Makers of guideways and machine tools need to prove straightness and squareness on long parts, and to compare them with a granite master square on the same machine. We need a bridge-type precision linear stage for an inspection floor. It moves work and a measuring head relative to each other along three straight axes.

The customer's square is 1000 x 1000 x 100 mm, weighs 265 kg and has a 300 mm centre bore. It is craned on and stands upright. A lever gauge must trace its whole top edge. The square comes off for other work.

The room is dry and held near 20 °C. Supply is three-phase 200 V. Emergency stops follow IEC 60204-1, and the site provides the guarding.

We are a small machine builder. Within reach are foundries, stone suppliers, moulders, forges, sheet, welding and machining shops, grinders, printers, and dealers in motion parts.

| Need | Target or limit |
|---|---|
| Travel: long, cross, upright | 2000, 1300, 200 mm |
| Speed, loaded | 500, 800, 50 mm/s |
| Time to full speed, long and cross | 0.3 s, strokes without rest |
| Payload: work, measuring head | 350 kg, 30 kg |
| Long travel with the square up | at least 1200 mm |
| Position reading, long and cross | 1 µm, no homing run |
| Straightness, long and cross | 10 µm in any 1000 mm |
| Height of work that passes the bridge | 500 mm |
| Work surface above floor | at most 450 mm |
| Emergency stop from full speed, loaded | within 80 mm |
| Floor space | 4.2 x 2.4 m |
| Mass with square | 4500 kg |
| Volume | 10 a year |
| Build cost without square | 90,000 euros |

# The design

**1. What has to be moved, and how hard**

An aluminium table large enough for the square weighs 0.83 x 1.24 x 0.038 m x 2700 = 106 kg. With its fittings I allow 125 kg, so 475 kg with full load. Reaching 500 mm/s in 0.3 s takes 475 x 0.5 / 0.3 = 790 N. The cross carriage, slide and head come to about 75 kg, which needs 75 x 0.8 / 0.3 = 200 N.

The square sets a second case. It is 100 mm thick and 1000 mm high, so it tips at 50/500 of gravity, about 1 m/s². Emergency braking is harder than that, so it must be braced.

**2. The table moves and the bridge stands still**

A moving bridge would shorten the bed. But the beam alone has about 485 kg of plate, as much as the loaded table, before its columns and carriage are counted. It would also need a driven guide on each side. I move the table.

This sets the bed's length. Half the travel, half the table and the end stops reach 1000 + 620 + 90 = 1710 mm from the middle. With 40 mm end plates the bed is 3500 mm long.

**3. A welded bed, ground only where it matters**

- A cast bed needs a 3.5 m pattern, shared by only ten machines a year.
- A granite bed needs a bonded insert for every screw, and the two long rails alone have 84.
- Welded S235 needs neither, which serves the cost limit.

The bed is 1380 x 200 mm in section, with a 40 mm deck on ribs. A long rib, 20 mm thick, stands under each rail. Rails, magnets and scale sit on raised bars, so the grinder works narrow strips and not the whole deck. Ten levelling feet share about 4000 kg, or 4 kN each on average, against 25 kN rated. The deck is 300 mm above the floor and the table top 400 mm.

**4. One ground edge makes the long axis straight**

Two size 35 profile rails lie 710 mm apart and carry six blocks. Fourteen cam clamps push the left rail against a shoulder, which is ground in one setting with the seats after welding and stress relief. The second rail follows the table. Air bearings would need far larger finished surfaces and an air supply, which the cost limit does not favour.

**5. Linear motors for the long strokes**

A 32 mm ball screw with a 28 mm root, free over 2.2 m and fixed at both ends, whirls near 60 x 3.56 x 5170 x 0.007 / 2.2² = 1600 rpm. At 500 mm/s a 10 mm lead needs 3000 rpm. A 20 mm lead needs 1500 rpm and has no margin.

Two ironless coils give 500 N continuous, and the drive allows 1200 N peak. They do not cog or pull on the table. For back-to-back strokes the effective thrust is 790 x √(0.6/4.3) = 295 N.

A steel table of the same size would add 200 kg and need 1130 N, nearly the whole peak. So the table is 6061.

The cross axis has one coil of 150 N continuous and 450 N peak. Its effective thrust is 200 x √(0.6/1.93) = 112 N. Absolute tape scales read both axes to 0.1 µm.

**6. The carriage rides on top of the beam**

With rails on the beam's 180 mm front face, 70 mm wide blocks could stand only 110 mm apart. A head 143 mm out would load them with a couple of 143/110 = 1.3 times its weight. On top, the rails are 350 mm apart and the couple falls to 0.41.

The beam is a 2040 x 580 x 180 mm box with 20 mm flanges. Between columns 1810 mm apart, the loaded carriage bends it by 736 x 1810³ / (48 x 210,000 x 156 x 10⁶) = 2.8 µm. The top of the gauge shelf then lies 25 mm above the square's top edge.

**7. A beam that is squared before it is tightened**

Outriggers bolt to ground pads on the bed and carry 220 mm square columns. Spacers 7 mm thick are ground at assembly until the beam is parallel to the table. The beam turns about one dowel, and a pushing and a pulling screw set it square. Its M16 bolts have 20 mm holes for this.

**8. An upright axis that holds its load**

Slide and head weigh 38 kg, or 373 N. A 16 x 2.5 screw turns at 1200 rpm for 50 mm/s. The 0.48 N m servo gives 2π x 0.48 x 0.9 / 0.0025 = 1085 N. A linear motor would drop the load when power fails; here a spring brake holds the screw.

The apron hangs from the saddle's front. Two ribs brace it, and the saddle is 45 mm thick over the front rail against 25 mm elsewhere.

**9. Keeping the square upright and off the slide**

Two welded aluminium frames stand against its faces, drawn together through the centre bore by two bar clamps. The rear frame is screwed down; the front one stands on pins.

The square is too tall to pass under the beam. A nose on the rear frame hangs behind the table. It trips a sensor 45 mm before it meets a shock absorber, and braking 407 kg takes 0.5² x 407 / 2400 = 42 mm. With the absorber bottomed, 7 mm remain to the slide. The bare table passes over both.

**10. Ends of travel**

Limit sensors trip 5 mm past the long travel, and shock absorbers are met 15 mm later. That is too short to brake in, so the absorbers take the rest. At worst this is 59 J of motion and 30 J of thrust, shared by two units of 130 J each.

**11. Cables out of reach**

The table's chains lie on their sides in covered ducts along the bed. They bend at 63 mm, nine diameters of a motor cable. Power runs on the right and signals on the left, each to a junction box at the far end.

**Making, at ten a year**

- Bed, outriggers, columns and beam: sawn and laser-cut steel, welded, stress-relieved, then ground and drilled.
- Duct covers, trays and boxes: 2 mm sheet, laser-cut and bent, with no tooling.
- Table: stretched plate, roughed, left to settle, then ground.
- Saddle, apron, slide and screw mounts: milled 6061.
- Sensor-board hood: printed PA12, since a mould would not pay.
- Bought: rails, motors, scales, ball screw, bearings, servo, absorbers, chains, connectors and stop buttons.

**Assembly and service**

1. Level the bed. Fit the master rail, second rail, scale, magnets and duct trays.
2. Wire the table on the bench. Set it down to the right and slide it left onto its blocks.
3. Fit chains, boxes and duct covers.
4. Bolt on outriggers, columns and beam. Square the beam, then tighten.
5. Fit the cross axis, then the upright axis as a unit. Draw the ribs up under the saddle before tightening them to the apron.
6. Test the stop circuit and tune the drives.
7. Screw down the rear frame, crane in the square, add the front frame and clamp. The crane holds the square until both clamps are tight, and takes hold again before they are opened.

Blocks are greased through holes in table, saddle and slide; the slide's two upper blocks are reached over its top. In-line plugs let the motor and read-head cables in the table's chains be changed; the cross coil's own lead rolls in the carriage's chain and is replaced with the coil.

**Check against the brief**

- Travels 2000, 1300 and 200 mm: met, inside the limit sensors.
- Speeds and 0.3 s: met by calculation for full strokes, with 790 of 1200 N and 200 of 450 N; seal friction to be tested. Without rest, strokes under about 0.6 m would overload the coils on either axis. The buyer must name the shortest stroke; if it is under 0.6 m, larger coils are needed.
- Payloads 350 and 30 kg: met for drive thrust. By estimate, a 30 kg head shifts the tool point 33 µm over the upright stroke. This must be tested and mapped with the head on.
- Gauge along the square's whole top edge: met, the 1300 mm cross travel covers its 1000 mm.
- Long travel with the square: met, 1540 mm to the sensor with no head on the slide.
- Reading 1 µm without a homing run: met, 0.1 µm and absolute. The upright axis is read only through its screw.
- Straightness 10 µm: to be tested.
- Work height 500 mm: met, 555 mm under the apron with the slide up.
- Work surface: met, 400 mm.
- Emergency stop within 80 mm: not shown yet. Braking takes 49 mm long and 53 mm cross, plus the drives' reaction. That leaves about 60 and 33 ms for relay and drives together, which must be chosen to suit and then tested. The stop is planned as category 1 of IEC 60204-1.
- Supply: the motors are 200 V three-phase types. The cabinet with their drives and the safety relay is not in the model yet and must still be designed.
- Floor space: met for the stage alone, 3.65 x 2.06 m of 4.2 x 2.4 m. A place for the cabinet must be agreed with the site.
- Mass: met, about 4000 kg.
- Ten a year: met, with no moulds or patterns.
- Cost: not costed. Welded steel, profile rails and untooled sheet serve it. Suppliers' prices must be added up against the 90,000 euros before release.
- Slide kept clear of the square and its frames: missed. The slide comes down to 355 mm above the table and the rear frame stands 505 mm high, yet nothing but the control program keeps the slide up while the frame is beneath it. The square's stop also leaves no room for a head on the slide. Before release, an interlock outside the program must keep frames and square clear of the slide and of any head, which shortens the travel with the square when a head is on. Still to be worked out are how it senses the rear frame, the raised slide and a head, so that a broken wire stops the table, and where the table must then stop. The four sensor inputs on each board are already taken. The model does not yet have this interlock.

One trade-off, and one hazard still open:

- The tool point stops 375 mm above the table, so low work needs a long head or a fixture.
- The cross stops and the table's sensor dog leave shear points, so the stage must run behind the site's guard. The site has still to confirm that its guard door or light curtain will be wired to the safety relay.

design.py (build123d, millimetres) builds the pieces and their assembly, and ends with product, the parts list, where each made piece names the folder of its shop programs. Part 1 of 5:

FILE: design.py
"""Bridge-type precision linear stage, with a granite master square on its table."""

import math
from collections import namedtuple
from functools import cache
from itertools import groupby

from build123d import *


# ---------------------------------------------------------------- standards

UP, DOWN, LEFT, RIGHT, FRONT, BACK = (0, 0, 1), (0, 0, -1), (-1, 0, 0), (1, 0, 0), (0, -1, 0), (0, 1, 0)
SIDES = (1, -1)  # right, then left
STANDING, HANGING = (Align.CENTER, Align.CENTER, Align.MIN), (Align.CENTER, Align.CENTER, Align.MAX)
Metric = namedtuple("Metric", "pitch core clear head key sink")  # ISO 261, ISO 273, ISO 4762
M = {
    3: Metric(0.5, 2.5, 3.4, 5.5, 2.5, 6.5),
    4: Metric(0.7, 3.3, 4.5, 7, 3, 8),
    5: Metric(0.8, 4.2, 5.5, 8.5, 4, 10),
    6: Metric(1, 5, 6.6, 10, 5, 11),
    8: Metric(1.25, 6.8, 9, 13, 6, 15),
    10: Metric(1.5, 8.5, 11, 16, 8, 18),
    16: Metric(2, 14, 17.5, 24, 14, 26),
    20: Metric(2.5, 17.5, 22, 30, 17, 33),
    25: Metric(1.5, 23.5, None, None, None, None),  # fine, for the shock absorbers
}
BUTTON_HEAD = {4: (7.6, 2.2, 2.5), 5: (9.5, 2.75, 3), 6: (10.5, 3.3, 4)}  # ISO 7380: diameter, height, key
CLINCH = {3: (4.2, 6.3, 1.5), 4: (5.4, 7.9, 2)}  # self-clinching nuts: shank, body, height
WASHER_M16, COUNTERSINK_M5 = (17, 30, 3), 11.4  # ISO 7089; for ISO 10642
LEAD_IN, CLINCH_SHANK_L = 0.5, 0.9
EDGE_BREAK, PLATE_BREAK = 0.3, 0.5  # chamfers on the cut edges that a hand meets
PRESS_IN_STEEL, PRESS_IN_ALLOY = 0.02, 0.01  # the hole that keeps an m6 dowel is reamed so much under

# Profile rails of sizes 35, 25 and 15 (ISO 12090-1)
Guide = namedtuple("Guide", "length w h waist pitch screw hole head sink high gap wide body flange long steel along across thread deep")
Y_GUIDE = Guide(length=3360, w=34, h=29, waist=25, pitch=80, screw=8, hole=9, head=14, sink=12, high=48, gap=7.5,
                wide=100, body=68, flange=18, long=112, steel=80, along=62, across=82, thread=10, deep=18)
X_GUIDE = Guide(length=1600, w=23, h=22, waist=16.6, pitch=60, screw=6, hole=7, head=11, sink=9, high=36, gap=5.5,
                wide=70, body=47, flange=14, long=84, steel=58, along=45, across=57, thread=8, deep=14)
Z_GUIDE = Guide(length=420, w=15, h=15, waist=11, pitch=60, screw=4, hole=4.5, head=7.5, sink=5.3, high=28, gap=4.3,
                wide=34, body=34, flange=7, long=61, steel=39, along=26, across=26, thread=4, deep=5)
GREASE_D = 16  # a way for the grease gun to each block's nipple
DATUM_D, DATUM_L, DATUM_PROUD, RAIL_DATUM_PROUD = 6, 16, 6, 3.5  # pins that the master blocks and the Z master rail bear on

# Ironless linear motors: U-channel magnet sections, the coils that run in them, and the coils' bracket
Motor = namedtuple("Motor", "section sections w h spine yoke magnet pole fixings screw coil coils blade head_w head_h bracket_l bracket_w bracket_h bolt")
Y_MOTOR = Motor(section=360, sections=7, w=100, h=48, spine=22, yoke=11, magnet=6, pole=30, fixings=3, screw=6,
                coil=240, coils=2, blade=12, head_w=22, head_h=38, bracket_l=480, bracket_w=40, bracket_h=46, bolt=8)
X_MOTOR = Motor(section=252, sections=6, w=85, h=28, spine=18, yoke=6, magnet=4, pole=21, fixings=2, screw=5,
                coil=190, coils=1, blade=6.5, head_w=16, head_h=22, bracket_l=180, bracket_w=30, bracket_h=34, bolt=8)
COIL_GAP = 2  # between the channel's mouth and the coil's head

# ---------------------------------------------------------------- sizes

# Bed
BED_L = 3500
BED_W, BED_H, BED_Z, BED_WALL, DECK_T = 1380, 200, 100, 40, 40
DECK_Z, DECK_W, DECK_L = BED_Z + BED_H, BED_W - 2 * BED_WALL, BED_L - 2 * BED_WALL
RIB_T, RIB_H, RIB_PITCH, RIB_COUNT, RIB_WINDOW, RIB_RIM = 20, BED_H - DECK_T, 430, 7, 90, 40
FOOT_PAD = (60, 80, 40)
FOOT_X, FOOT_YS = (DECK_W - FOOT_PAD[0]) / 2, (-1670, -910, 50, 910, 1670)
FOOT_D, FOOT_BASE, FOOT_NECK, FOOT_H = 80, 22, 16, 140
FLOOR_PLATE = (220, 180, 12)
WAY_D, WAY_Z, WAY_X, WAY_Y = 50, 190, 560, 1400  # cable way from the columns to the junction boxes
BUSH_L, BUSH_WALL = 10, 3  # bushes on its edges
SEAT_H, SHOULDER_W, SHOULDER_H, SEAT_MARGIN = 14, 20, 18, 6
LEDGE_W, LEDGE_H = 0.5, 13  # the shoulder's flank is ground back above this ledge
PUSH_PITCH, PUSH_FLATS, PUSH_H, PUSH_LIP, PUSH_BORE = 240, 16, 4.8, 1, 8  # cam clamps along the master rails
CAM_D, CAM_OFFSET, CAM_THREAD, CAM_THREAD_L = 10, 0.8, 6, 12
SCALE_SEAT_W, SCALE_W, SCALE_T, SCALE_SPARE, SCALE_OVERRUN = 20, 10, 0.3, 100, 80
HEAD, HEAD_RIDE, HEAD_SCREWS, HEAD_SCREW_Z = (36, 14, 16), 1, 18, 10
HEAD_BRACKET_L, HEAD_BRACKET_W, HEAD_BRACKET_SCREWS, HEAD_BRACKET_GAP = 52, 15, 40, 5

# Y axis
Y_TRAVEL = 2000
Y_LIMIT, Y_END = Y_TRAVEL / 2 + 5, Y_TRAVEL / 2 + 20  # from the middle: the limit sensor trips, the buffers are met
Y_POSE, Y_RAIL_X, Y_SCALE_X, Y_TRACK_X, Y_TRACK_SEAT_H = 530, 355, 250, 15, 9
TABLE_W, TABLE_T = 830, 38
TABLE_L = 1240
TABLE_Z = DECK_Z + SEAT_H + Y_GUIDE.high
TABLE_TOP = TABLE_Z + TABLE_T
Y_BLOCK_YS, Y_COIL_Y, TABLE_GRID = (-500, 0, 500), -370, (100, 5, 12)
Y_HEAD_Y, GROOVE_Y, GROOVE = -500, -580, (360, 16, 8)  # the groove takes the encoder cable over the magnet track
GROOVE_COVER, GROOVE_COVER_SCREWS = (140, 40, 1), (120, 28)
Y_POWER_XS, Y_LEAD_YS, CLIP_WALL, CLIP_W, CLIP_EAR = (190, 150), (-145, -120), 1.5, 10, 8  # cable runs under the table
INLINE_D, INLINE_L, INLINE_BOOT, INLINE_CLIP_X = 15, 35, 10, 400  # in-line plugs and sockets where the chains' cables begin
STRIKER_X, STRIKER_D, STRIKER_H = 220, 22, 5
Buffer = namedtuple("Buffer", "d h thread stud")
Z_BUFFER, FRAME_PAD = Buffer(15, 15, 4, 10), Buffer(25, 18.5, 6, 18)
# X and Y end on shock absorbers of 130 J. At full load, speed and thrust, Y brings 90 J to a pair and X 35 J to one.
Absorber = namedtuple("Absorber", "thread body proud stroke rod guide button_d button_h nut nut_h")
ABSORBER = Absorber(thread=25, body=100, proud=2, stroke=25, rod=8, guide=20, button_d=20, button_h=8, nut=32, nut_h=8)
ABSORBER_TIP = ABSORBER.proud + ABSORBER.stroke + ABSORBER.button_h
Stop = namedtuple("Stop", "w h t toe foot_h buffer_z screw screws screw_ys sunk")
Y_STOP = Stop(w=70, h=104, t=30, toe=50, foot_h=20, buffer_z=TABLE_Z + TABLE_T / 2 - DECK_Z, screw=10, screws=44, screw_ys=[-28], sunk=0)
Y_STOP_Y = Y_END + TABLE_L / 2 + STRIKER_H + ABSORBER_TIP

# Side ducts and junction boxes
SHEET, SEAM = 2, 2
DUCT_W, DUCT_H, DUCT_LIP, COVER_L, COVER_YS = 200, 88, 15, 1000, (-1250, -250, 750)
DUCT_X = (BED_W - DUCT_W) / 2
COVER_SCREW_X, COVER_SCREW_PITCH = -40, 333
HANGER_T, HANGER_W, HANGER_TOE, HANGER_BACK, HANGER_SCREW_X, HANGER_SCREWS, HANGER_ACCESS = 5, 70, 59, 97, 80, 40, 12
TRAY_W, TRAY_H, TRAY_SCREW_PITCH, GLIDE_T = 158, 40, 450, 5
TRAY_X, GLIDE_Z = (TRAY_W - DUCT_W) / 2, DECK_Z + SHEET + GLIDE_T
SENSOR_LANE_X, LANE_PITCH, POWER_D, SIGNAL_D, EARTH_D, SENSOR_D = 76, 12, 7, 5, 4, 3
LANES = (POWER_D, POWER_D, SIGNAL_D, SIGNAL_D, SIGNAL_D)
CLEAT, CLEAT_SCREWS, CLEAT_SQUEEZE = (108, 16, 9), 90, 0.4
CHAIN_W, CHAIN_BAND, CHAIN_END_T, CHAIN_END_L = 76, 10, 3, 30  # the carriage's energy chain and its end brackets
# The table's chains lie on their sides and bend across the ducts, at nine diameters of a motor cable
Y_CHAIN_R, Y_CHAIN_BAND, Y_LANE_ZS = 9 * POWER_D, 6, (35, 27, 19, 11)
Y_CHAIN_END, Y_CHAIN_EAR, Y_CHAIN_SCREWS = (23, 40, 46), (14, 40, 10), 20
CAP_T, CAP_LAP, CAP_SCREWS, CAP_SCREW_Z = 4, 32, 80, -18
BOX_L, BOX_H, BOX_FLANGE = 500, 135, 22
BOX_Y = (BED_L - BOX_L) / 2
BOX_WINDOW, BOX_WINDOW_Z, BOX_SOCKET_PITCH, BOX_SOCKET_Z, BOX_SCREWS = (170, 60), 43, 44, 75, (100, 400)
EDGING_T, EDGING_LAP = 1.5, 4
EARTH_Y, EARTH_Z, LUG_T, LUG_L, LUG_BARREL = 200, 100, 0.8, 22, 6
EARTH_WASHER, LID_WASHER = (6.4, 11, 0.7), (4.3, 8, 0.5)  # DIN 6798; their teeth bite through the coat
LID_SOCKET_Y, LID_SCREWS = -90, (140, 480)
Socket = namedtuple("Socket", "flange face mouth thread tail nut")
M23_SOCKET, M12_SOCKET = Socket(34, 12, 20, 25, 18, 30), Socket(20, 4, 12, 16, 15, 19)  # M12: IEC 61076-2-101
SOCKET_DEPTH, SOCKET_NUT_H, PLUG_D, PLUG_H, PLUG_L = 9, 3, 20, 24, 36
Button = namedtuple("Button", "d collar collar_h head head_h rise travel panel max_panel nut nut_h deep block_w block_l screw")
BUTTON = Button(22, 29.5, 11, 40, 19, 39, 5, 2, 5, 29, 6, 47, 10, 38, 5.5)  # emergency stop (IEC 60947-5-5)
PANEL_W, PANEL_T, PANEL_SCREWS, PANEL_BORE = 70, 4, 48, 22.3  # with the panel hole of IEC 60947-5-1
COLUMN_BUTTON_Z, POST_BUTTON_Z = 880, 1000  # above the floor: one in each column, one on a post at the loading end
STOP_POST_X, STOP_POST_H, STOP_POST_W, STOP_POST_WALL, STOP_POST_R = -445, 960, 80, 4, 8  # EN 10219 hollow section
STOP_POST_SCREW_ZS, STOP_POST_HOLE = (35, 175), 20
SENSOR, SENSOR_EAR, SENSOR_SCREWS, SENSOR_GAP, SENSOR_HOLE = (16, 40, 8), 4, 30, 2, 12
Y_SENSOR_X = 85
BOARD, BOARD_SCREWS, STANDOFF_H, BASE_BOARD_AT = (110, 60, 1.6), (100, 50), 10, (0, 90)
BOARD_INPUTS, BOARD_STOPS = [(-36, -22), (-18, -22), (18, -22), (36, -22)], [(-5, 20), (9, 20), (23, 20)]  # its sockets
BOARD_TRUNK, BOARD_AUX = (-27, 20), (37, 20)

# Table fittings
TOW_Y, TOW_W, TOW_T, TOW_ROOT, TOW_SCREW_XS = -280, 40, 8, 375, (385, 405)
SERVICE_Y, SERVICE_W, SERVICE_REACH, SERVICE_H, SERVICE_T, SERVICE_R = -132, 144, 240, 168, 4, 6
SERVICE_FLANGE, SERVICE_DROP, SERVICE_SOCKET_XS, SERVICE_FOOT, SERVICE_SCREW_X, SERVICE_SCREWS = (45, 220), 72, (150, 190), 38, -26, 100
SERVICE_CABLE_YS, SERVICE_CLIP_Z = (42, 52), 80
DOG_W, DOG_T, DOG_REACH, DOG_SCREWS, DOG_SCREW_Z, DOG_SETTING = 64, 4, 100, 44, 14, 5

# Bridge
BRIDGE_Y, COLUMN_X, COLUMN_W, COLUMN_R = 1080, 905, 220, 24
COLUMN_WALL = 12
BED_PAD, FLANGE, FLANGE_BOLT_Y, FLANGE_BOLT_ZS, FLANGE_DOWEL_Z = (39, 410, 225), (24, 380, 225), 165, (40, 110, 180), 75
FLANGE_X = BED_W / 2 + BED_PAD[0] + FLANGE[0] - COLUMN_X
JOINT_W, JOINT_T = 310, 29
COLUMN_FOOT, FOOT_BOLTS, FOOT_DOWEL_X = (250, JOINT_W, 24), (100, 270), 50
SHELF_L = COLUMN_FOOT[0] / 2 - FLANGE_X
CHEEK_L, CHEEK_H, CHEEK_T, CHEEK_CUT, CHEEK_SPAN, CHEEK_TOP = SHELF_L - 10, 165, 20, 95, 240, 310
EYE_D, EYE_BORE, EYE_COLLAR, EYE_COLLAR_H, EYE_THREAD, EYE_THREAD_L = 45, 25, 25, 8, 10, 17  # lifting eye on each outrigger (DIN 580)
EYE_X = (FLANGE_X - COLUMN_FOOT[0] / 2) / 2
SKIN_T, SKIN_INSET, SKIN_HAND_X = 5, 8, 75
HAND_HOLE = (130, 90, 20)  # under each outrigger and in the beam's ends, for drawing the cables
COLUMN_CAP, CAP_X, CAP_BOLT_XS, CAP_BOLT_Y, CAP_DOWEL_X, SPACER_T, BEAM_PAD_T = (280, 540), -25, (-110, -10, 90), 250, 40, 7, 7
# The beam turns about one dowel in the left cap; a pushing and a pulling screw at the right cap square it, by 1 mm a metre either way
CAP_BOLT_HOLE, JACK, JACK_X, JACK_SCREWS, JACK_SCREW_Z = 20, (80, 15, 100), -120, 44, 78
CORBEL, CORBEL_X, GUSSET, GUSSET_T = (115, 160, 285), 72, (50, 190, 320), 12  # reach, straight part, height
BEAM_L, BEAM_W, BEAM_H, BEAM_Z = 2040, 580, 180, 1155
BEAM_PLATE, BEAM_WALL, WEB_T, WEB_Y, WEB_HOLE, WEB_PITCH = 20, 15, 10, 100, 80, 200
END_COVER_T, END_COVER_SCREWS, END_WINDOW_PITCH = 3, (172, 114), 180
BEAM_TOP, BEAM_INSIDE_W, BEAM_INSIDE_H = BEAM_Z + BEAM_H, BEAM_W - 2 * BEAM_WALL, BEAM_H - 2 * BEAM_PLATE
FOOT_Z, CAP_Z = CHEEK_TOP + JOINT_T, BEAM_Z - BEAM_PAD_T - SPACER_T - JOINT_T
TUBE_Z = FOOT_Z + COLUMN_FOOT[2]

# X axis
X_TRAVEL, X_POSE, X_FRONT_Y = 1300, 68, -250
X_LIMIT, X_END = X_TRAVEL / 2 + 3, X_TRAVEL / 2 + 10  # from the middle: the limit sensor trips, the buffer is met
X_REAR_Y, X_TRACK_Y, X_SCALE_Y, X_HEAD_X, X_BLOCK_X = 100, -157, 10, -120, 60
SADDLE_W, SADDLE_FRONT, SADDLE_BACK, SADDLE_T = 300, -325, 155, 25
SADDLE_PAD_L, SADDLE_PAD_H, SADDLE_BAY_W, SADDLE_BAY_L, SADDLE_BAY_R = 270, 20, 144, 60, 12  # its thick front, with a bay for the gauge shelf
SADDLE_GAP_W = 180  # between its ears, for the servo and the upper Z blocks' grease nipples
SADDLE_TOP, SADDLE_PAD_BACK = SADDLE_T + SADDLE_PAD_H, SADDLE_FRONT + SADDLE_PAD_L
SADDLE_Z = BEAM_TOP + SEAT_H + X_GUIDE.high
X_BRACKET_Y = X_TRACK_Y - COIL_GAP - X_MOTOR.head_w
X_STOP = Stop(w=70, h=46, t=50, toe=0, foot_h=46, buffer_z=26, screw=8, screws=48, screw_ys=[12, 38], sunk=9)
X_STOP_X, X_STOP_Y = X_END + X_MOTOR.bracket_l / 2 + ABSORBER_TIP, X_BRACKET_Y - X_MOTOR.bracket_w / 2
X_SENSOR_X, X_SENSOR_Y, X_DOG_L, X_DOG_W, X_DOG_SCREW_XS = 120, -30, 66, 20, (38, 56)
X_DOG_H = SADDLE_Z - BEAM_TOP - SENSOR[2] - SENSOR_GAP
X_TOW_X, X_TOW_ROOT, X_TOW_SCREW_YS, X_LANES_Y, X_CLEAT_X = -125, 95, (110, 130), 360, -50
GUTTER_X, GUTTER_L, GUTTER_W, GUTTER_Z, GUTTER_LIP, GUTTER_SCREW_PITCH = -210, 1240, 135, 75, 36, 380
GUTTER_INLINE_XS = (50, 135)  # the in-line plugs lie staggered in the tray
PORT_D, PORT_Z, PORT_XS = 40, 102, {1: 400, -1: 300}  # cable ports in the beam's back, power and signal
GROMMET_BORE, GROMMET_LIP = 30, 3
COIL_PORT, HEAD_PORT, SADDLE_PORT_D = (0, -230), (-40, X_SCALE_Y), 16
HOOD, HOOD_AT, HOOD_WALL, HOOD_SCREWS, HOOD_SOCKET, HOOD_EAR = (130, 80, 54), (80, 40), 2, 100, (48, 22), 4

# Z axis; heights from the saddle's underside, depths from the apron's face
Z_DOWN, Z_UP, Z_TRIP, Z_OVERRUN = 200, 0, 2, 9  # beyond each end: the limit sensor trips, the buffers are met
APRON_H, APRON_T, APRON_SCREW_XS, APRON_DOWEL_X = 430, 25, (-125, -35, 35, 125), 80
APRON_DOWEL_D, DOWEL_SLOT_L, DOWEL_SLOT_PLAY, DOWEL_SLOT_DEPTH = 6, 10, 0.02, 14
DOWEL_SLOT, DOWEL_SLOT_AT = (DOWEL_SLOT_L, APRON_DOWEL_D + DOWEL_SLOT_PLAY, DOWEL_SLOT_DEPTH), (APRON_DOWEL_X, SADDLE_FRONT + APRON_T / 2, 0)
APRON_RIB_T, APRON_RIB_W, APRON_RIB_L, APRON_RIB_PITCH, APRON_RIB_SCREWS, APRON_RIB_SUNK = 20, 60, 300, 75, 36, 22
APRON_RIB_X, SADDLE_TIP = (SADDLE_W - APRON_RIB_T) / 2, SADDLE_FRONT - APRON_RIB_W
Z_SENSOR_PORT = (118, SADDLE_FRONT - 15)
Z_RAIL_X, Z_RAIL_Z, Z_BLOCK_ZS = 75, -215, (-175, -55)
SLIDE_W, SLIDE_T, SLIDE_BOTTOM, SLIDE_TOP, CHANNEL_W, CHANNEL_DEPTH = 200, 40, -430, -30, 80, 24
TOOL_Z, TOOL_GRID, TOOL_ROWS = -410, 50, 5  # the lowest row of the holes for a work head
SCREW_Y, SCREW_D, SCREW_LEAD, SCREW_L, SCREW_Z = -25, 16, 2.5, 300, -116  # ball screw 16 x 2.5 (DIN 69051)
JOURNAL_D, JOURNAL_L, JOURNAL_THREAD, DRIVE_D, DRIVE_L, TAIL_D, TAIL_L, CLIP_GROOVE = 12, 36, 16, 10, 15, 10, 11, 9.6
NUT_D, NUT_L, NUT_FLANGE, NUT_FLATS, NUT_FLANGE_T, NUT_PCD, NUT_Z = 28, 50, 48, 40, 10, 38, -180
FIXED_D, FLOATING_D, BEARING_W, RACE_T, BALL_D, BALLS = 28, 26, 8, 2.5, 4.8, 8  # bearings 7001 and 6000 (ISO 15)
RING_D, RING_BORE, RING_L, LOCK_NUT_H = 17, 12.1, 6, 6
MOUNT_W, MOUNT_DEPTH, MOUNT_SCREWS, MOUNT_H, MOUNT_RECESS, MOUNT_PLAY, Z_BUFFER_X = 70, 48, 54, 16, 2, 0.1, 22
HOUSING_FLOOR, HOUSING_SEAT = 10, 2 * BEARING_W - 0.2  # the outer rings stand proud, so that the retainer nips them
HOUSING_H = HOUSING_FLOOR + HOUSING_SEAT
RETAINER_W, RETAINER_T, RETAINER_BORE, RETAINER_SCREWS = 44, 6, 24, 32
NUT_BRACKET, NUT_BRACKET_SCREWS = (64, 49, 30), 48
SERVO_W, SERVO_L, SERVO_PILOT, SERVO_PCD, SERVO_EAR, SERVO_SHAFT, SERVO_SHAFT_L, SERVO_Z = 40, 120, 30, 46, 5, 8, 25, -35
ROTOR_D, ROTOR_ZS, ROTOR_END, SERVO_PLUGS, SERVO_PLUG_Z = 18, (15, 60), 105, (64, 22, 18), 95
COUPLING_D, COUPLING_L, COUPLING_Z = 25, 30, -78
FLAG_H, FLAG_T, FLAG_Z, FLAG_SCREW_YS, Z_FITTING_X = 30, 8, -115, (-40, -58), 104
GAUGE_SHELF, GAUGE_SHELF_Y, GAUGE_SHELF_SCREWS, GAUGE_SHELF_SCREW_Y, GAUGE_SHELF_PLAY = (140, 160, 15), -30, 110, 35, 4  # on the saddle
SLIDE_FACE = -Z_GUIDE.high - SLIDE_T

# Square, frames, bar clamps and gauge
SQUARE, SQUARE_T, SQUARE_Y, SQUARE_BORE, SQUARE_HOLE, SQUARE_PITCH, SQUARE_CHAMFER = 1000, 100, 20, 300, 100, 650, 4
INSERT_D, INSERT_L = 45, 50  # lifting inserts
BAR, FRAME_W, FRAME_L, FRAME_H, BRACE_RUN, BRACE_ANGLE = 30, 400, 500, 505, 440, 45
BAR_WALL, VENT_D, PAD_ZS, TUBE_PLUG_T, TUBE_PLUG_L = 3, 4, (100, 470), 2, 12
RivetNut = namedtuple("RivetNut", "hole body head head_t length thread_l neck")
RIVET_NUT = RivetNut(9, 8.9, 13, 1.5, 15.5, 6.5, 7.2)  # M6
FRAME_FOOT_W, FRAME_FOOT_T, FRAME_PIN_X, FRAME_PIN_D, FRAME_PIN_FUNNEL = 80, 10, 225, 8, 20
FRAME_PLATE_T, TOP_PLATE_H, TOP_PLATE_Z, TIE_H, TIE_Z, TIE_FLARE = 12, 92, 454, 64, 102, 25
FRAME_BACK, FRAME_SIDE, FRAME_SPAN = SQUARE_T / 2 + FRAME_PAD.h + RIVET_NUT.head_t, (FRAME_W - BAR) / 2, FRAME_W - 2 * BAR
# The square is taller than the bridge's opening. A nose on its rear frame hangs behind the table, trips a sensor on the deck
# and then meets a shock absorber, which bottoms before the square reaches the Z slide. The bare table passes over both.
# Z is kept at the top of its travel while the rear frame is under the slide.
NOSE_ROOT, NOSE_REACH, NOSE_H, NOSE_SOLE, NOSE_R = 280, 620, 60, 80, 8
NOSE_X, NOSE_Y = (FRAME_W + FRAME_PLATE_T) / 2, SQUARE_Y + FRAME_BACK + NOSE_REACH
SQUARE_GAP, SQUARE_BRAKING = 7, 45  # left to the slide at the very end; from the sensor to the absorber
SQUARE_END = BRIDGE_Y + SADDLE_FRONT + SLIDE_FACE - SQUARE_GAP - ABSORBER.stroke - SQUARE_T / 2 - SQUARE_Y
CLAMP_X, CLAMP_Z, CLAMP_BAR, CLAMP_ENDS, CLAMP_T, CLAMP_THROAT, CLAMP_PAD = 65, 515, (6, 19), (-330, 132), 32, 72, (38, 15, 72)
CLAMP_SQUEEZE = 0.3  # of each soft pad
CLAMP_GRIP = FRAME_BACK + FRAME_PLATE_T - CLAMP_SQUEEZE
JAW_OUTLINE = [(0, -104), (0, 26), (-36, 26), (-36, -30), (-16, -104)]
GRIP_OUTLINE = [(0, -104), (0, 30), (-88, 30), (-86, 135), (-134, 135), (-124, 30), (-150, 22), (-150, -24), (-62, -34), (-20, -104)]
TRIGGER_OUTLINE = [(-70, 30), (-48, 30), (-52, 80), (-44, 125), (-58, 125), (-68, 80)]
GRIP_BOSS_D, GRIP_BOSS_H, GRIP_BOSS_AT = 35, 3, (-91, 3)
STAND_Y, STAND_TURN = -76, -7
STAND_BASE, STAND_BALL, STAND_ELBOW, STAND_WRIST = (115, 50, 58), (0, 0, 84), (0, -72, 182), (0, -125, 57)
STAND_STUD, STAND_STUD_L = 8, 10  # the parts of the stand screw together
STAND_CUFF, STAND_HUB, PROBE_NOSE, PROBE_REACH, PROBE_BALL = 30, 18, (0, -154, 2), -168, 3

# ---------------------------------------------------------------- holes

Bore = namedtuple("Bore", "kind d depth through sink way at")


def row(pitch, count):
    return [pitch * (k - (count - 1) / 2) for k in range(count)]


def pair(span):
    return row(span, 2)


def grid(xs, ys, zs):
    return [(x, y, z) for x in xs for y in ys for z in zs]


def corners(pcd, angles, z):
    return [(pcd / 2 * math.cos(math.radians(a)), pcd / 2 * math.sin(math.radians(a)), z) for a in angles]


def drilled(d, depth, spots, way=DOWN, sink=None):
    return [Bore("drilled", d, depth, True, sink, way, at) for at in spots]


def clear(size, depth, spots, way=DOWN, sunk=0):
    """Clearance holes for metric screws, counterbored so deep."""
    return drilled(M[size].clear, depth, spots, way, (M[size].sink, sunk) if sunk else None)


def countersunk(d, across, depth, spots, way=DOWN):
    return [Bore("countersunk", d, depth, True, (across, 0), way, at) for at in spots]


def tapped(size, depth, spots, way=DOWN, through=False):
    return [Bore("tapped", size, depth, through, None, way, at) for at in spots]


def reamed(d, depth, spots, way=DOWN, through=True):
    """H7 holes with a lead-in."""
    return [Bore("reamed", d, depth, through, None, way, at) for at in spots]


def pilot_depth(hole):
    """How deep the drill goes before a blind hole is tapped or reamed."""
    return hole.depth + (3 * M[hole.d].pitch if hole.kind == "tapped" else 0.5)


def under(holes, places, z):
    """Where the holes of pieces at these places meet the level z."""
    return [(round(p.X, 3), round(p.Y, 3), z) for place in places for hole in holes for p in [(place * Pos(hole.at)).position]]


def rail_stations(guide):
    return row(guide.pitch, int((guide.length - 16) // guide.pitch) + 1)


def push_holes(guide):
    stations = rail_stations(guide)[1::PUSH_PITCH // guide.pitch]
    return tapped(CAM_THREAD, SEAT_H, grid(stations, [-(guide.w + PUSH_FLATS) / 2], [SEAT_H]), through=True)


def nipple_reach(guide):
    return guide.long / 2 + guide.screw + 2


def datum_holes(spots, way, proud=DATUM_PROUD):
    return reamed(DATUM_D - PRESS_IN_ALLOY, DATUM_L - proud + LEAD_IN, spots, way, through=False)


def clip_holes(d):
    return clear(4, 2 * CLIP_WALL, [(d / 2 + CLIP_EAR, 0, -2 * CLIP_WALL)], UP)


def rail_holes(guide):
    return drilled(guide.hole, guide.h, grid(rail_stations(guide), [0], [guide.h]), sink=(guide.head, guide.sink))


def block_holes(guide):
    return tapped(guide.thread, guide.deep, grid(pair(guide.along), pair(guide.across), [guide.high]), through=True)


def seat_holes(guide):
    return tapped(guide.screw, SEAT_H, grid(rail_stations(guide), [0], [SEAT_H]), through=True)


def master_seat_holes(guide):
    return seat_holes(guide) + push_holes(guide)


def track_holes(motor):
    return clear(motor.screw, motor.h, grid(row(motor.section / motor.fixings, motor.fixings), [motor.w - motor.spine / 2], [motor.h]), sunk=motor.screw)


def track_seat_holes(motor, high):
    return tapped(motor.screw, high, under(track_holes(motor), [Pos(x, -motor.w / 2) for x in row(motor.section, motor.sections)], high), through=True)


def coil_holes(motor):
    return tapped(motor.screw, 12, grid(row(motor.coil / 4, 4), [-COIL_GAP - motor.head_w], [motor.h / 2]), BACK, through=True)


def coil_bracket_holes(motor, drop):
    """drop: from the bracket's top to the middle of the coil."""
    middles = row(motor.coil, motor.coils)
    return {
        "coil": clear(motor.screw, motor.bracket_w, [(x + h.at[0], -motor.bracket_w, -drop) for x in middles for h in coil_holes(motor)], BACK),
        "cable": drilled(12, motor.bracket_w, grid(middles, [-motor.bracket_w], [-drop]), BACK),
        "top": tapped(motor.bolt, 2 * motor.bolt + 2, [(x + s, -motor.bracket_w / 2, 0) for x in middles for s in pair(motor.coil / 2)]),
    }


def head_bracket_holes(guide):
    return {
        "top": tapped(4, 14, grid(pair(HEAD_BRACKET_SCREWS), [0], [0])),
        "head": tapped(3, 8, grid(pair(HEAD_SCREWS), [-HEAD_BRACKET_W / 2], [HEAD_RIDE + HEAD_SCREW_Z - guide.high]), BACK),
    }


def stop_holes(stop):
    return {
        "foot": clear(stop.screw, stop.foot_h, grid(pair(stop.screws), stop.screw_ys, [stop.foot_h]), sunk=stop.sunk),
        "buffer": tapped(ABSORBER.thread, stop.t, [(0, 0, stop.buffer_z)], BACK, through=True),
    }


CAP_BOLTS, CAP_DOWEL = grid(CAP_BOLT_XS, pair(2 * CAP_BOLT_Y), [0]), (CAP_DOWEL_X, -CAP_BOLT_Y)


def cap_holes(depth):
    """The joint between column and beam, seen from below."""
    return {
        "bolt": drilled(CAP_BOLT_HOLE, depth, CAP_BOLTS, UP),
        "dowel": drilled(14, depth, [(*CAP_DOWEL, 0)], UP),
        "cable": drilled(WAY_D, depth, [(0, 0, 0)], UP),
    }


def foot_holes(depth, threaded=False):
    """The joint between column and outrigger, seen from above."""
    bolts, dowels = grid(row(FOOT_BOLTS[0], 3), pair(FOOT_BOLTS[1]), [depth]), ([FOOT_DOWEL_X], pair(FOOT_BOLTS[1]))
    return {
        "bolt": tapped(16, depth, bolts, through=True) if threaded else clear(16, depth, bolts),
        "dowel": reamed(12, depth, grid(*dowels, [depth])) if threaded else reamed(12 - PRESS_IN_STEEL, depth, grid(*dowels, [0]), UP),
        "cable": drilled(WAY_D, depth, [(0, 0, depth)]),
    }


def through_pad(holes):
    """Holes that fall on the saddle's thick front begin at its top; all screws of a kind are seated at one level."""
    def raised(hole):
        x, y, _ = hole.at
        if not SADDLE_FRONT + SADDLE_BAY_L * (abs(x) < SADDLE_BAY_W / 2) < y < SADDLE_PAD_BACK:
            return hole
        return hole._replace(at=(x, y, SADDLE_TOP), depth=SADDLE_TOP, sink=hole.sink and (hole.sink[0], hole.sink[1] + SADDLE_PAD_H))

    return [raised(hole) for hole in holes]


def about(side):
    """Turns what is drawn for the right side to the left."""
    return Rot(0, 0, 90 - 90 * side)


# Where the units lie: on the floor, on the table, on the beam, on the carriage
DUCTS = [Pos(s * DUCT_X, y, DECK_Z) * about(s) for s in SIDES for y in COVER_YS]
HANGERS = [duct * Pos(0, y) for duct in DUCTS for y in row(COVER_SCREW_PITCH, 3)]
BOXES = [Pos(s * DUCT_X, BOX_Y, DECK_Z) for s in SIDES]
Y_STOPS = [Pos(x, s * Y_STOP_Y, DECK_Z) * about(s) for s in SIDES for x in pair(2 * STRIKER_X)]
SQUARE_STOP = Pos(-NOSE_X, SQUARE_END + NOSE_Y + ABSORBER_TIP, DECK_Z)
SQUARE_SENSOR = Pos(-NOSE_X, SQUARE_END + NOSE_Y - SQUARE_BRAKING, DECK_Z) * Rot(0, 0, 90)
STOP_POST = Pos(STOP_POST_X, -(BED_L + STOP_POST_W) / 2, BED_Z)
COLUMNS = [Pos(s * COLUMN_X, BRIDGE_Y) * about(s) for s in SIDES]
TABLE = Pos(0, Y_POSE, TABLE_Z)
Y_BLOCKS = [Pos(s * Y_RAIL_X, y, -Y_GUIDE.high) * Rot(0, 0, -90) for s in SIDES for y in Y_BLOCK_YS]
Y_BRACKET = Pos(Y_TRACK_X + COIL_GAP + Y_MOTOR.head_w, Y_COIL_Y) * Rot(0, 0, 90)
Y_READER, X_READER = Pos(Y_SCALE_X, Y_HEAD_Y) * Rot(0, 0, -90), Pos(X_HEAD_X, X_SCALE_Y)
POWER_CLIPS = [Pos(270, y) * Rot(0, 0, -90 * s) for y, s in zip(Y_LEAD_YS, SIDES)] + [Pos(Y_POWER_XS[1], y) for y in (-400, -220)]
SIGNAL_CLIPS = [Pos(205 * s, GROOVE_Y) * Rot(0, 0, 90) for s in SIDES] + [Pos(-Y_SCALE_X, y) for y in (-430, -230)]
INLINE_CLIPS = [Pos(side * INLINE_CLIP_X, Y_LEAD_YS[k]) * Rot(0, 0, 180 * k - 90) for side, k in ((1, 0), (1, 1), (-1, 1))]
UNDER_GROOVE = Pos(Y_TRACK_X - Y_MOTOR.w / 2, GROOVE_Y, -GROOVE_COVER[2])
SERVICE_CLIPS = [Location(Plane((SERVICE_T, y, SERVICE_CLIP_Z), way, LEFT)) for y, way in zip(SERVICE_CABLE_YS, (FRONT, BACK))]
BESIDE_HEAD = Pos(0, (HEAD[1] + HEAD_BRACKET_W) / 2)
FIXTURE = TABLE * Pos(0, SQUARE_Y, TABLE_T)
FRAMES = [FIXTURE * about(s) * Pos(0, -FRAME_BACK) for s in SIDES]
CLAMPS = [FIXTURE * Pos(s * CLAMP_X, 0, CLAMP_Z) for s in SIDES]
BEAM = Pos(0, BRIDGE_Y, BEAM_TOP)
X_STOPS = [Pos(s * X_STOP_X, X_STOP_Y) * Rot(0, 0, -90 * s) for s in SIDES]
X_DOGS = [Pos(s * (X_LIMIT + X_SENSOR_X), X_SENSOR_Y) * about(s) for s in SIDES]
GUTTER = Pos(GUTTER_X, BRIDGE_Y + BEAM_W / 2, BEAM_Z + GUTTER_Z)
CARRIAGE = Pos(X_POSE, BRIDGE_Y, SADDLE_Z)
X_BLOCKS = [Pos(x, y, -X_GUIDE.high) for y in (X_FRONT_Y, X_REAR_Y) for x in pair(2 * X_BLOCK_X)]
X_SENSORS = [Pos(s * X_SENSOR_X, X_SENSOR_Y) * Rot(0, 180, 0) for s in SIDES]
APRON = CARRIAGE * Pos(0, SADDLE_FRONT)
APRON_RIBS = [Pos(s * APRON_RIB_X, SADDLE_FRONT - APRON_RIB_W / 2) for s in SIDES]
UPRIGHT = Location(Plane((0, 0, 0), UP, FRONT))  # a rail on the apron's face
SPINDLE = APRON * Pos(0, SCREW_Y)
MOUNT_ZS = {"motor": SERVO_Z - MOUNT_H, "fixed": SCREW_Z - HOUSING_FLOOR, "floating": SCREW_Z - SCREW_L - MOUNT_H + 2}
MOUNT_HS = {"motor": MOUNT_H, "fixed": HOUSING_H, "floating": MOUNT_H}
Z_SENSOR_ZS = (FLAG_Z - Z_DOWN - Z_TRIP - FLAG_H / 2, FLAG_Z + Z_UP + Z_TRIP + FLAG_H / 2)
SHELF = APRON * Pos(0, 0, SADDLE_T)
STAND = SHELF * Pos(0, STAND_Y, GAUGE_SHELF[2]) * Rot(0, 0, STAND_TURN)

HEAD_HOLES = clear(3, HEAD[1], grid(pair(HEAD_SCREWS), [-HEAD[1] / 2], [HEAD_SCREW_Z]), BACK)
SENSOR_HOLES = clear(3, SENSOR_EAR, grid([0], pair(SENSOR_SCREWS), [SENSOR_EAR]))
BOARD_HOLES = drilled(3.2, BOARD[2], grid(pair(BOARD_SCREWS[0]), pair(BOARD_SCREWS[1]), [BOARD[2]]))
CLEAT_HOLES = clear(5, CLEAT[2], grid(pair(CLEAT_SCREWS), [0], [CLEAT[2]]))
GROOVE_COVER_HOLES = clear(4, GROOVE_COVER[2], grid(*map(pair, GROOVE_COVER_SCREWS), [0]), UP)
EAR_SCREWS = [(Y_CHAIN_END[0] + Y_CHAIN_EAR[0]) / 2], pair(Y_CHAIN_SCREWS)
DUCT_END_HOLES = clear(5, Y_CHAIN_EAR[2], grid(*EAR_SCREWS, [Y_CHAIN_EAR[2]]))
TABLE_END_HOLES = tapped(5, Y_CHAIN_EAR[2], grid(*EAR_SCREWS, [Y_CHAIN_END[2]]), through=True)
DUCT_END, TABLE_END = Pos(TRAY_X + Y_CHAIN_R, 0, SHEET + GLIDE_T) * about(-1), Pos(DUCT_X + TRAY_X - Y_CHAIN_R - TOW_ROOT, 0, -Y_CHAIN_END[2])
FOOT_PAD_HOLES = tapped(20, FOOT_PAD[2], [(0, 0, 0)], UP, through=True)
Y_STOP_HOLES, X_STOP_HOLES = stop_holes(Y_STOP), stop_holes(X_STOP)
Y_BRACKET_HOLES = coil_bracket_holes(Y_MOTOR, TABLE_Z - DECK_Z - Y_TRACK_SEAT_H - Y_MOTOR.h / 2)
X_BRACKET_HOLES = coil_bracket_holes(X_MOTOR, X_GUIDE.high - X_MOTOR.h / 2)
GLIDE_HOLES = {
    "deck": countersunk(M[5].clear, COUNTERSINK_M5, GLIDE_T, grid([TRAY_X], row(TRAY_SCREW_PITCH, 3), [GLIDE_T])),
    "chain": clear(5, GLIDE_T, under(DUCT_END_HOLES, [DUCT_END], GLIDE_T)),
}
TRAY_HOLES = clear(5, SHEET, under(GLIDE_HOLES["deck"] + GLIDE_HOLES["chain"], [Pos()], SHEET))
COVER_HOLES = clear(5, SHEET, grid([COVER_SCREW_X], row(COVER_SCREW_PITCH, 3), [DUCT_H]))
Y_SENSORS = [Pos(-Y_SENSOR_X, cover - SERVICE_Y - y, DUCT_H) for cover, y in zip(COVER_YS, row(Y_LIMIT + DOG_W / 2, 3))]  # front limit, home, rear limit
HANGER_HOLES = {
    "foot": clear(6, HANGER_T, grid([HANGER_SCREW_X], pair(HANGER_SCREWS), [HANGER_T])),
    "key": drilled(HANGER_ACCESS, HANGER_T, grid([HANGER_SCREW_X], pair(HANGER_SCREWS), [DUCT_H - SHEET])),
    "cover": tapped(5, HANGER_T, [(COVER_SCREW_X, 0, DUCT_H - SHEET)], through=True),
}
DUCT_CAP_HOLES = clear(6, CAP_T, grid(pair(CAP_SCREWS), [-CAP_T], [CAP_SCREW_Z]), BACK)
PANEL_HOLES = {"screw": clear(5, PANEL_T, grid(pair(PANEL_SCREWS), pair(PANEL_SCREWS), [PANEL_T])), "button": drilled(PANEL_BORE, PANEL_T, [(0, 0, PANEL_T)])}
STOP_POST_HOLES = {
    "button": drilled(WAY_D, STOP_POST_WALL, [(0, -STOP_POST_W / 2, POST_BUTTON_Z - BED_Z)], BACK),
    "panel": tapped(5, STOP_POST_WALL, grid(pair(PANEL_SCREWS), [-STOP_POST_W / 2], [POST_BUTTON_Z - BED_Z + z for z in pair(PANEL_SCREWS)]), BACK, through=True),
    "key": drilled(STOP_POST_HOLE, STOP_POST_WALL, grid([0], [-STOP_POST_W / 2], STOP_POST_SCREW_ZS), BACK),
    "bed": clear(10, STOP_POST_WALL, grid([0], [STOP_POST_W / 2], STOP_POST_SCREW_ZS), FRONT),
    "cable": drilled(STOP_POST_HOLE, STOP_POST_WALL, [(0, STOP_POST_W / 2, WAY_Z - BED_Z)], FRONT),
}
COLUMN_TUBE_HOLES = {
    "button": drilled(WAY_D, COLUMN_WALL, [(-COLUMN_W / 2, 0, COLUMN_BUTTON_Z - TUBE_Z)], RIGHT),
    "panel": tapped(5, COLUMN_WALL, grid([-COLUMN_W / 2], pair(PANEL_SCREWS), [COLUMN_BUTTON_Z - TUBE_Z + z for z in pair(PANEL_SCREWS)]), RIGHT, through=True),
}
LID_HOLES = {
    "screw": clear(4, SHEET, grid(pair(LID_SCREWS[0]), pair(LID_SCREWS[1]), [BOX_H])),
    "socket": drilled(M23_SOCKET.thread + 0.4, SHEET, [(0, LID_SOCKET_Y, BOX_H)]),
    "earth": clear(6, SHEET, [(-DUCT_W / 2, EARTH_Y, EARTH_Z)], RIGHT),
}
POWER_BOX_HOLES = {
    "deck": clear(5, SHEET, grid(pair(BOX_SCREWS[0]), pair(BOX_SCREWS[1]), [SHEET])),
    "earth": clear(6, SHEET, grid(pair(BOX_SOCKET_PITCH), [EARTH_Y], [SHEET])),
    "lid": drilled(CLINCH[4][0], SHEET, under(LID_HOLES["screw"], [Pos()], BOX_H - SHEET)),
    "socket": drilled(M23_SOCKET.thread + 0.4, SHEET, grid(row(BOX_SOCKET_PITCH, 4), [BOX_L / 2], [BOX_SOCKET_Z]), FRONT),
    "cable": drilled(WAY_D + 10, SHEET, [(WAY_X - DUCT_X, WAY_Y - BOX_Y, SHEET)]),
}
SIGNAL_BOX_HOLES = POWER_BOX_HOLES | {
    "cable": drilled(WAY_D + 10, SHEET, [(DUCT_X - WAY_X, WAY_Y - BOX_Y, SHEET)]),
    "earth": POWER_BOX_HOLES["earth"][1:],
    "board": clear(3, SHEET, under(BOARD_HOLES, [Pos(BASE_BOARD_AT)], SHEET)),
}
DECK_HOLES = (
    tapped(10, 22, under(Y_STOP_HOLES["foot"], Y_STOPS, 0))
    + tapped(6, 12, under(POWER_BOX_HOLES["earth"], BOXES[:1], 0) + under(SIGNAL_BOX_HOLES["earth"], BOXES[1:], 0))
    + tapped(8, 16, under(X_STOP_HOLES["foot"], [SQUARE_STOP], 0))
    + tapped(5, 12, under(GLIDE_HOLES["deck"], DUCTS, 0) + under(GLIDE_HOLES["chain"], DUCTS[1::3], 0) + under(POWER_BOX_HOLES["deck"], BOXES, 0))
    + tapped(3, 7, under(SIGNAL_BOX_HOLES["board"], BOXES[1:], 0) + under(SENSOR_HOLES, [SQUARE_SENSOR], 0))
    + drilled(SENSOR_HOLE, DECK_T, [(SQUARE_SENSOR.position.X, SQUARE_SENSOR.position.Y, 0)])
    + drilled(WAY_D, DECK_T, grid(pair(2 * WAY_X), [WAY_Y], [0]))
)
BED_END_HOLES = (
    tapped(6, 14, [(s * DUCT_X + x, -BED_WALL / 2, BED_H + CAP_SCREW_Z) for s in SIDES for x in pair(CAP_SCREWS)], BACK)
    + tapped(10, 20, grid([STOP_POST_X], [-BED_WALL / 2], STOP_POST_SCREW_ZS), BACK)
    + drilled(STOP_POST_HOLE, BED_WALL, [(STOP_POST_X, -BED_WALL / 2, WAY_Z - BED_Z)], BACK)
)
LONG_RIB_HOLES = drilled(WAY_D, RIB_T, [(RIB_T / 2, WAY_Y, WAY_Z - BED_Z)], LEFT)
FLANGE_HOLES = {
    "bolt": clear(16, FLANGE[0], grid([FLANGE[0] / 2], pair(2 * FLANGE_BOLT_Y), FLANGE_BOLT_ZS), LEFT),
    "dowel": reamed(12 - PRESS_IN_STEEL, FLANGE[0], grid([-FLANGE[0] / 2], pair(2 * FLANGE_BOLT_Y), [FLANGE_DOWEL_Z]), RIGHT),
    "cable": drilled(WAY_D, FLANGE[0], [(FLANGE[0] / 2, 0, WAY_Z - BED_Z)], LEFT),
}
BED_PAD_HOLES = (
    tapped(16, 25, grid([BED_PAD[0] / 2], pair(2 * FLANGE_BOLT_Y), FLANGE_BOLT_ZS), LEFT)
    + reamed(12, 25, grid([BED_PAD[0] / 2], pair(2 * FLANGE_BOLT_Y), [FLANGE_DOWEL_Z]), LEFT, through=False)
    + drilled(WAY_D, BED_PAD[0], [(BED_PAD[0] / 2, 0, WAY_Z - BED_Z)], LEFT)
)
BED_SIDE_HOLES = (
    tapped(6, 12, [(0, y, z) for x, y, z in under(HANGER_HOLES["foot"], HANGERS, BED_H) if x > 0])
    + drilled(WAY_D, BED_WALL, [(BED_WALL / 2, BRIDGE_Y, WAY_Z - BED_Z)], LEFT)
)
OUTRIGGER_TOP_HOLES = foot_holes(JOINT_T, threaded=True) | {"eye": tapped(EYE_THREAD, JOINT_T, [(EYE_X, 0, JOINT_T)], through=True)}
COLUMN_FOOT_HOLES = foot_holes(COLUMN_FOOT[2])
COLUMN_CAP_HOLES = cap_holes(JOINT_T) | {
    "dowel": reamed(12 - PRESS_IN_STEEL, JOINT_T, [(*CAP_DOWEL, JOINT_T)]),
    "jack": tapped(10, 22, [(JACK_X - JACK_SCREWS / 2, COLUMN_CAP[1] / 2, JOINT_T / 2)], FRONT),
}
SPACER_HOLES, BEAM_PAD_HOLES = cap_holes(SPACER_T), cap_holes(BEAM_PAD_T)
JACK_HOLES = {
    "beam": clear(10, JACK[1], grid(pair(JACK_SCREWS), [JACK[1] / 2], [JACK_SCREW_Z]), FRONT),
    "pull": clear(10, JACK[1], [(-JACK_SCREWS / 2, JACK[1] / 2, JOINT_T / 2)], FRONT),
    "push": tapped(10, JACK[1], [(JACK_SCREWS / 2, JACK[1] / 2, JOINT_T / 2)], FRONT, through=True),
}
OVER_COLUMNS = [Pos(0, -BRIDGE_Y) * column for column in COLUMNS]
BEAM_BOTTOM_HOLES = (
    tapped(16, BEAM_PLATE, under(BEAM_PAD_HOLES["bolt"], OVER_COLUMNS, 0), UP, through=True)
    + reamed(12, BEAM_PLATE, under(BEAM_PAD_HOLES["dowel"], OVER_COLUMNS[1:], 0), UP)
    + drilled(WAY_D, BEAM_PLATE, under(BEAM_PAD_HOLES["cable"], OVER_COLUMNS, 0), UP)
)
END_SCREWS = row(END_COVER_SCREWS[0], 4), [BEAM_INSIDE_H / 2 + z for z in pair(END_COVER_SCREWS[1])]
BEAM_END_HOLES = tapped(5, BEAM_WALL, grid([BEAM_WALL / 2], *END_SCREWS), LEFT, through=True)
END_COVER_HOLES = clear(5, END_COVER_T, grid([END_COVER_T / 2], *END_SCREWS), LEFT)
GUTTER_HOLES = {
    "beam": clear(6, SHEET, grid(row(GUTTER_SCREW_PITCH, 4), [SHEET], [12 - GUTTER_LIP]), FRONT),
    "cleat": clear(5, SHEET, grid([X_CLEAT_X - GUTTER_X], [X_LANES_Y - BEAM_W / 2 + y for y in pair(CLEAT_SCREWS)], [0])),
}

BEAM_BACK_HOLES = {
    "tray": tapped(6, BEAM_WALL, [(GUTTER_X + h.at[0], BEAM_WALL / 2, GUTTER_Z + h.at[2]) for h in GUTTER_HOLES["beam"]], FRONT, through=True),
    "port": drilled(PORT_D, BEAM_WALL, grid(PORT_XS.values(), [BEAM_WALL / 2], [PORT_Z]), FRONT),
    "jack": tapped(10, BEAM_WALL, [(COLUMN_X + JACK_X + x, BEAM_WALL / 2, CAP_Z + JACK_SCREW_Z - BEAM_Z) for x in pair(JACK_SCREWS)], FRONT, through=True),
}
X_DOG_HOLES = clear(5, X_DOG_H, grid(X_DOG_SCREW_XS, [0], [X_DOG_H]), sunk=7)
BEAM_TOP_HOLES = tapped(8, BEAM_PLATE, under(X_STOP_HOLES["foot"], X_STOPS, 0), through=True) + tapped(5, 10, under(X_DOG_HOLES, X_DOGS, 0))
Y_TOW_HOLES = {
    "root": clear(6, TOW_T, grid([x - TOW_ROOT for x in TOW_SCREW_XS], [0], [0]), UP),
    "chain": clear(5, TOW_T, under(TABLE_END_HOLES, [TABLE_END], TOW_T)),
}
X_TOW_HOLES = {
    "root": clear(6, TOW_T, grid([y - X_TOW_ROOT for y in X_TOW_SCREW_YS], [0], [TOW_T])),
    "chain": tapped(5, TOW_T, under(CLEAT_HOLES, [Pos(X_LANES_Y - X_TOW_ROOT, 0)], TOW_T), through=True),
}
SERVICE_FRONT = -SERVICE_W / 2 - SERVICE_R - SERVICE_T
SERVICE_HOLES = {
    "table": clear(6, SERVICE_T, grid([SERVICE_SCREW_X], pair(SERVICE_SCREWS), [TABLE_T + SERVICE_T])),
    "socket": drilled(M12_SOCKET.thread + 0.4, SERVICE_T, grid(SERVICE_SOCKET_XS, [SERVICE_FRONT], [SERVICE_H - 32]), BACK),
    "clip": tapped(4, SERVICE_T, [tuple((clip * Pos(SIGNAL_D / 2 + CLIP_EAR, 0)).position) for clip in SERVICE_CLIPS], LEFT, through=True),
}
Y_DOG_HOLES = clear(6, DOG_T, grid([DOG_T], pair(DOG_SCREWS), [DOG_SCREW_Z]), LEFT)
FRAME_FOOT_HOLES = countersunk(M[10].clear, FRAME_PIN_FUNNEL, FRAME_FOOT_T, [(FRAME_PIN_X - (FRAME_SPAN + FRAME_FOOT_W) / 2, 0, 0)], UP)
POST_HOLES = drilled(RIVET_NUT.hole, BAR_WALL, grid([0], [BAR / 2], [z - FRAME_FOOT_T - BAR for z in PAD_ZS]), FRONT)
VENT_HOLES = drilled(VENT_D, BAR_WALL, [(0, 0, -BAR / 2)], UP)
TABLE_HOLES = {
    "block": clear(10, TABLE_T, under(block_holes(Y_GUIDE), Y_BLOCKS, TABLE_T), sunk=11),
    "bracket": clear(8, TABLE_T, under(Y_BRACKET_HOLES["top"], [Y_BRACKET], TABLE_T), sunk=9),
    "grid": tapped(8, 16, grid(row(TABLE_GRID[0], TABLE_GRID[1]), row(TABLE_GRID[0], TABLE_GRID[2]), [TABLE_T])),
    "pin": reamed(FRAME_PIN_D - PRESS_IN_ALLOY, 20, grid(pair(2 * FRAME_PIN_X), [SQUARE_Y - FRAME_BACK - FRAME_L / 2], [TABLE_T]), through=False),
    "frame": tapped(10, 24, grid(pair(2 * FRAME_PIN_X), [SQUARE_Y + FRAME_BACK + FRAME_L / 2], [TABLE_T])),
    "grease": drilled(GREASE_D, TABLE_T, grid(pair(2 * Y_RAIL_X), [y - nipple_reach(Y_GUIDE) for y in Y_BLOCK_YS], [TABLE_T])),
    "datum": datum_holes(grid([(Y_GUIDE.wide + DATUM_D) / 2 - Y_RAIL_X], Y_BLOCK_YS[::2], [0]), UP),
    "head": clear(4, TABLE_T, under(head_bracket_holes(Y_GUIDE)["top"], [Y_READER * BESIDE_HEAD], TABLE_T), sunk=4.5),
    "clip": tapped(4, 11, under(clip_holes(POWER_D), POWER_CLIPS, 0) + under(clip_holes(SIGNAL_D), SIGNAL_CLIPS, 0) + under(clip_holes(INLINE_D), INLINE_CLIPS, 0), UP),
    "cover": tapped(4, 11, under(GROOVE_COVER_HOLES, [UNDER_GROOVE], 0), UP),
    "tow": tapped(6, 14, [(s * x, TOW_Y, 0) for s in SIDES for x in TOW_SCREW_XS], UP),
    "service": tapped(6, 15, [(s * (TABLE_W / 2 + SERVICE_SCREW_X), SERVICE_Y + y, TABLE_T) for s in SIDES for y in pair(SERVICE_SCREWS)]),
    "dog": tapped(6, 15, [(-TABLE_W / 2, SERVICE_Y + y, DOG_SCREW_Z) for y in pair(DOG_SCREWS)], RIGHT),
    "striker": [h for s in SIDES for h in tapped(5, 14, grid(pair(2 * STRIKER_X), [s * TABLE_L / 2], [TABLE_T / 2]), (0, -s, 0))],
}
HOOD_HOLES = {
    "saddle": clear(4, HOOD_EAR, grid([0], pair(HOOD_SCREWS), [HOOD_EAR])),
    "socket": drilled(M12_SOCKET.thread + 0.5, HOOD_WALL, [(*HOOD_SOCKET, HOOD[2])]),
}
APRON_RIB_SCREW_ZS = [z - APRON_RIB_L / 2 for z in row(APRON_RIB_PITCH, 4)]
APRON_RIB_HOLES = {
    "apron": clear(6, APRON_RIB_W, grid([0], [-APRON_RIB_W / 2], APRON_RIB_SCREW_ZS), BACK, sunk=APRON_RIB_SUNK),
    "saddle": tapped(8, 17, grid([0], pair(APRON_RIB_SCREWS), [0])),
}
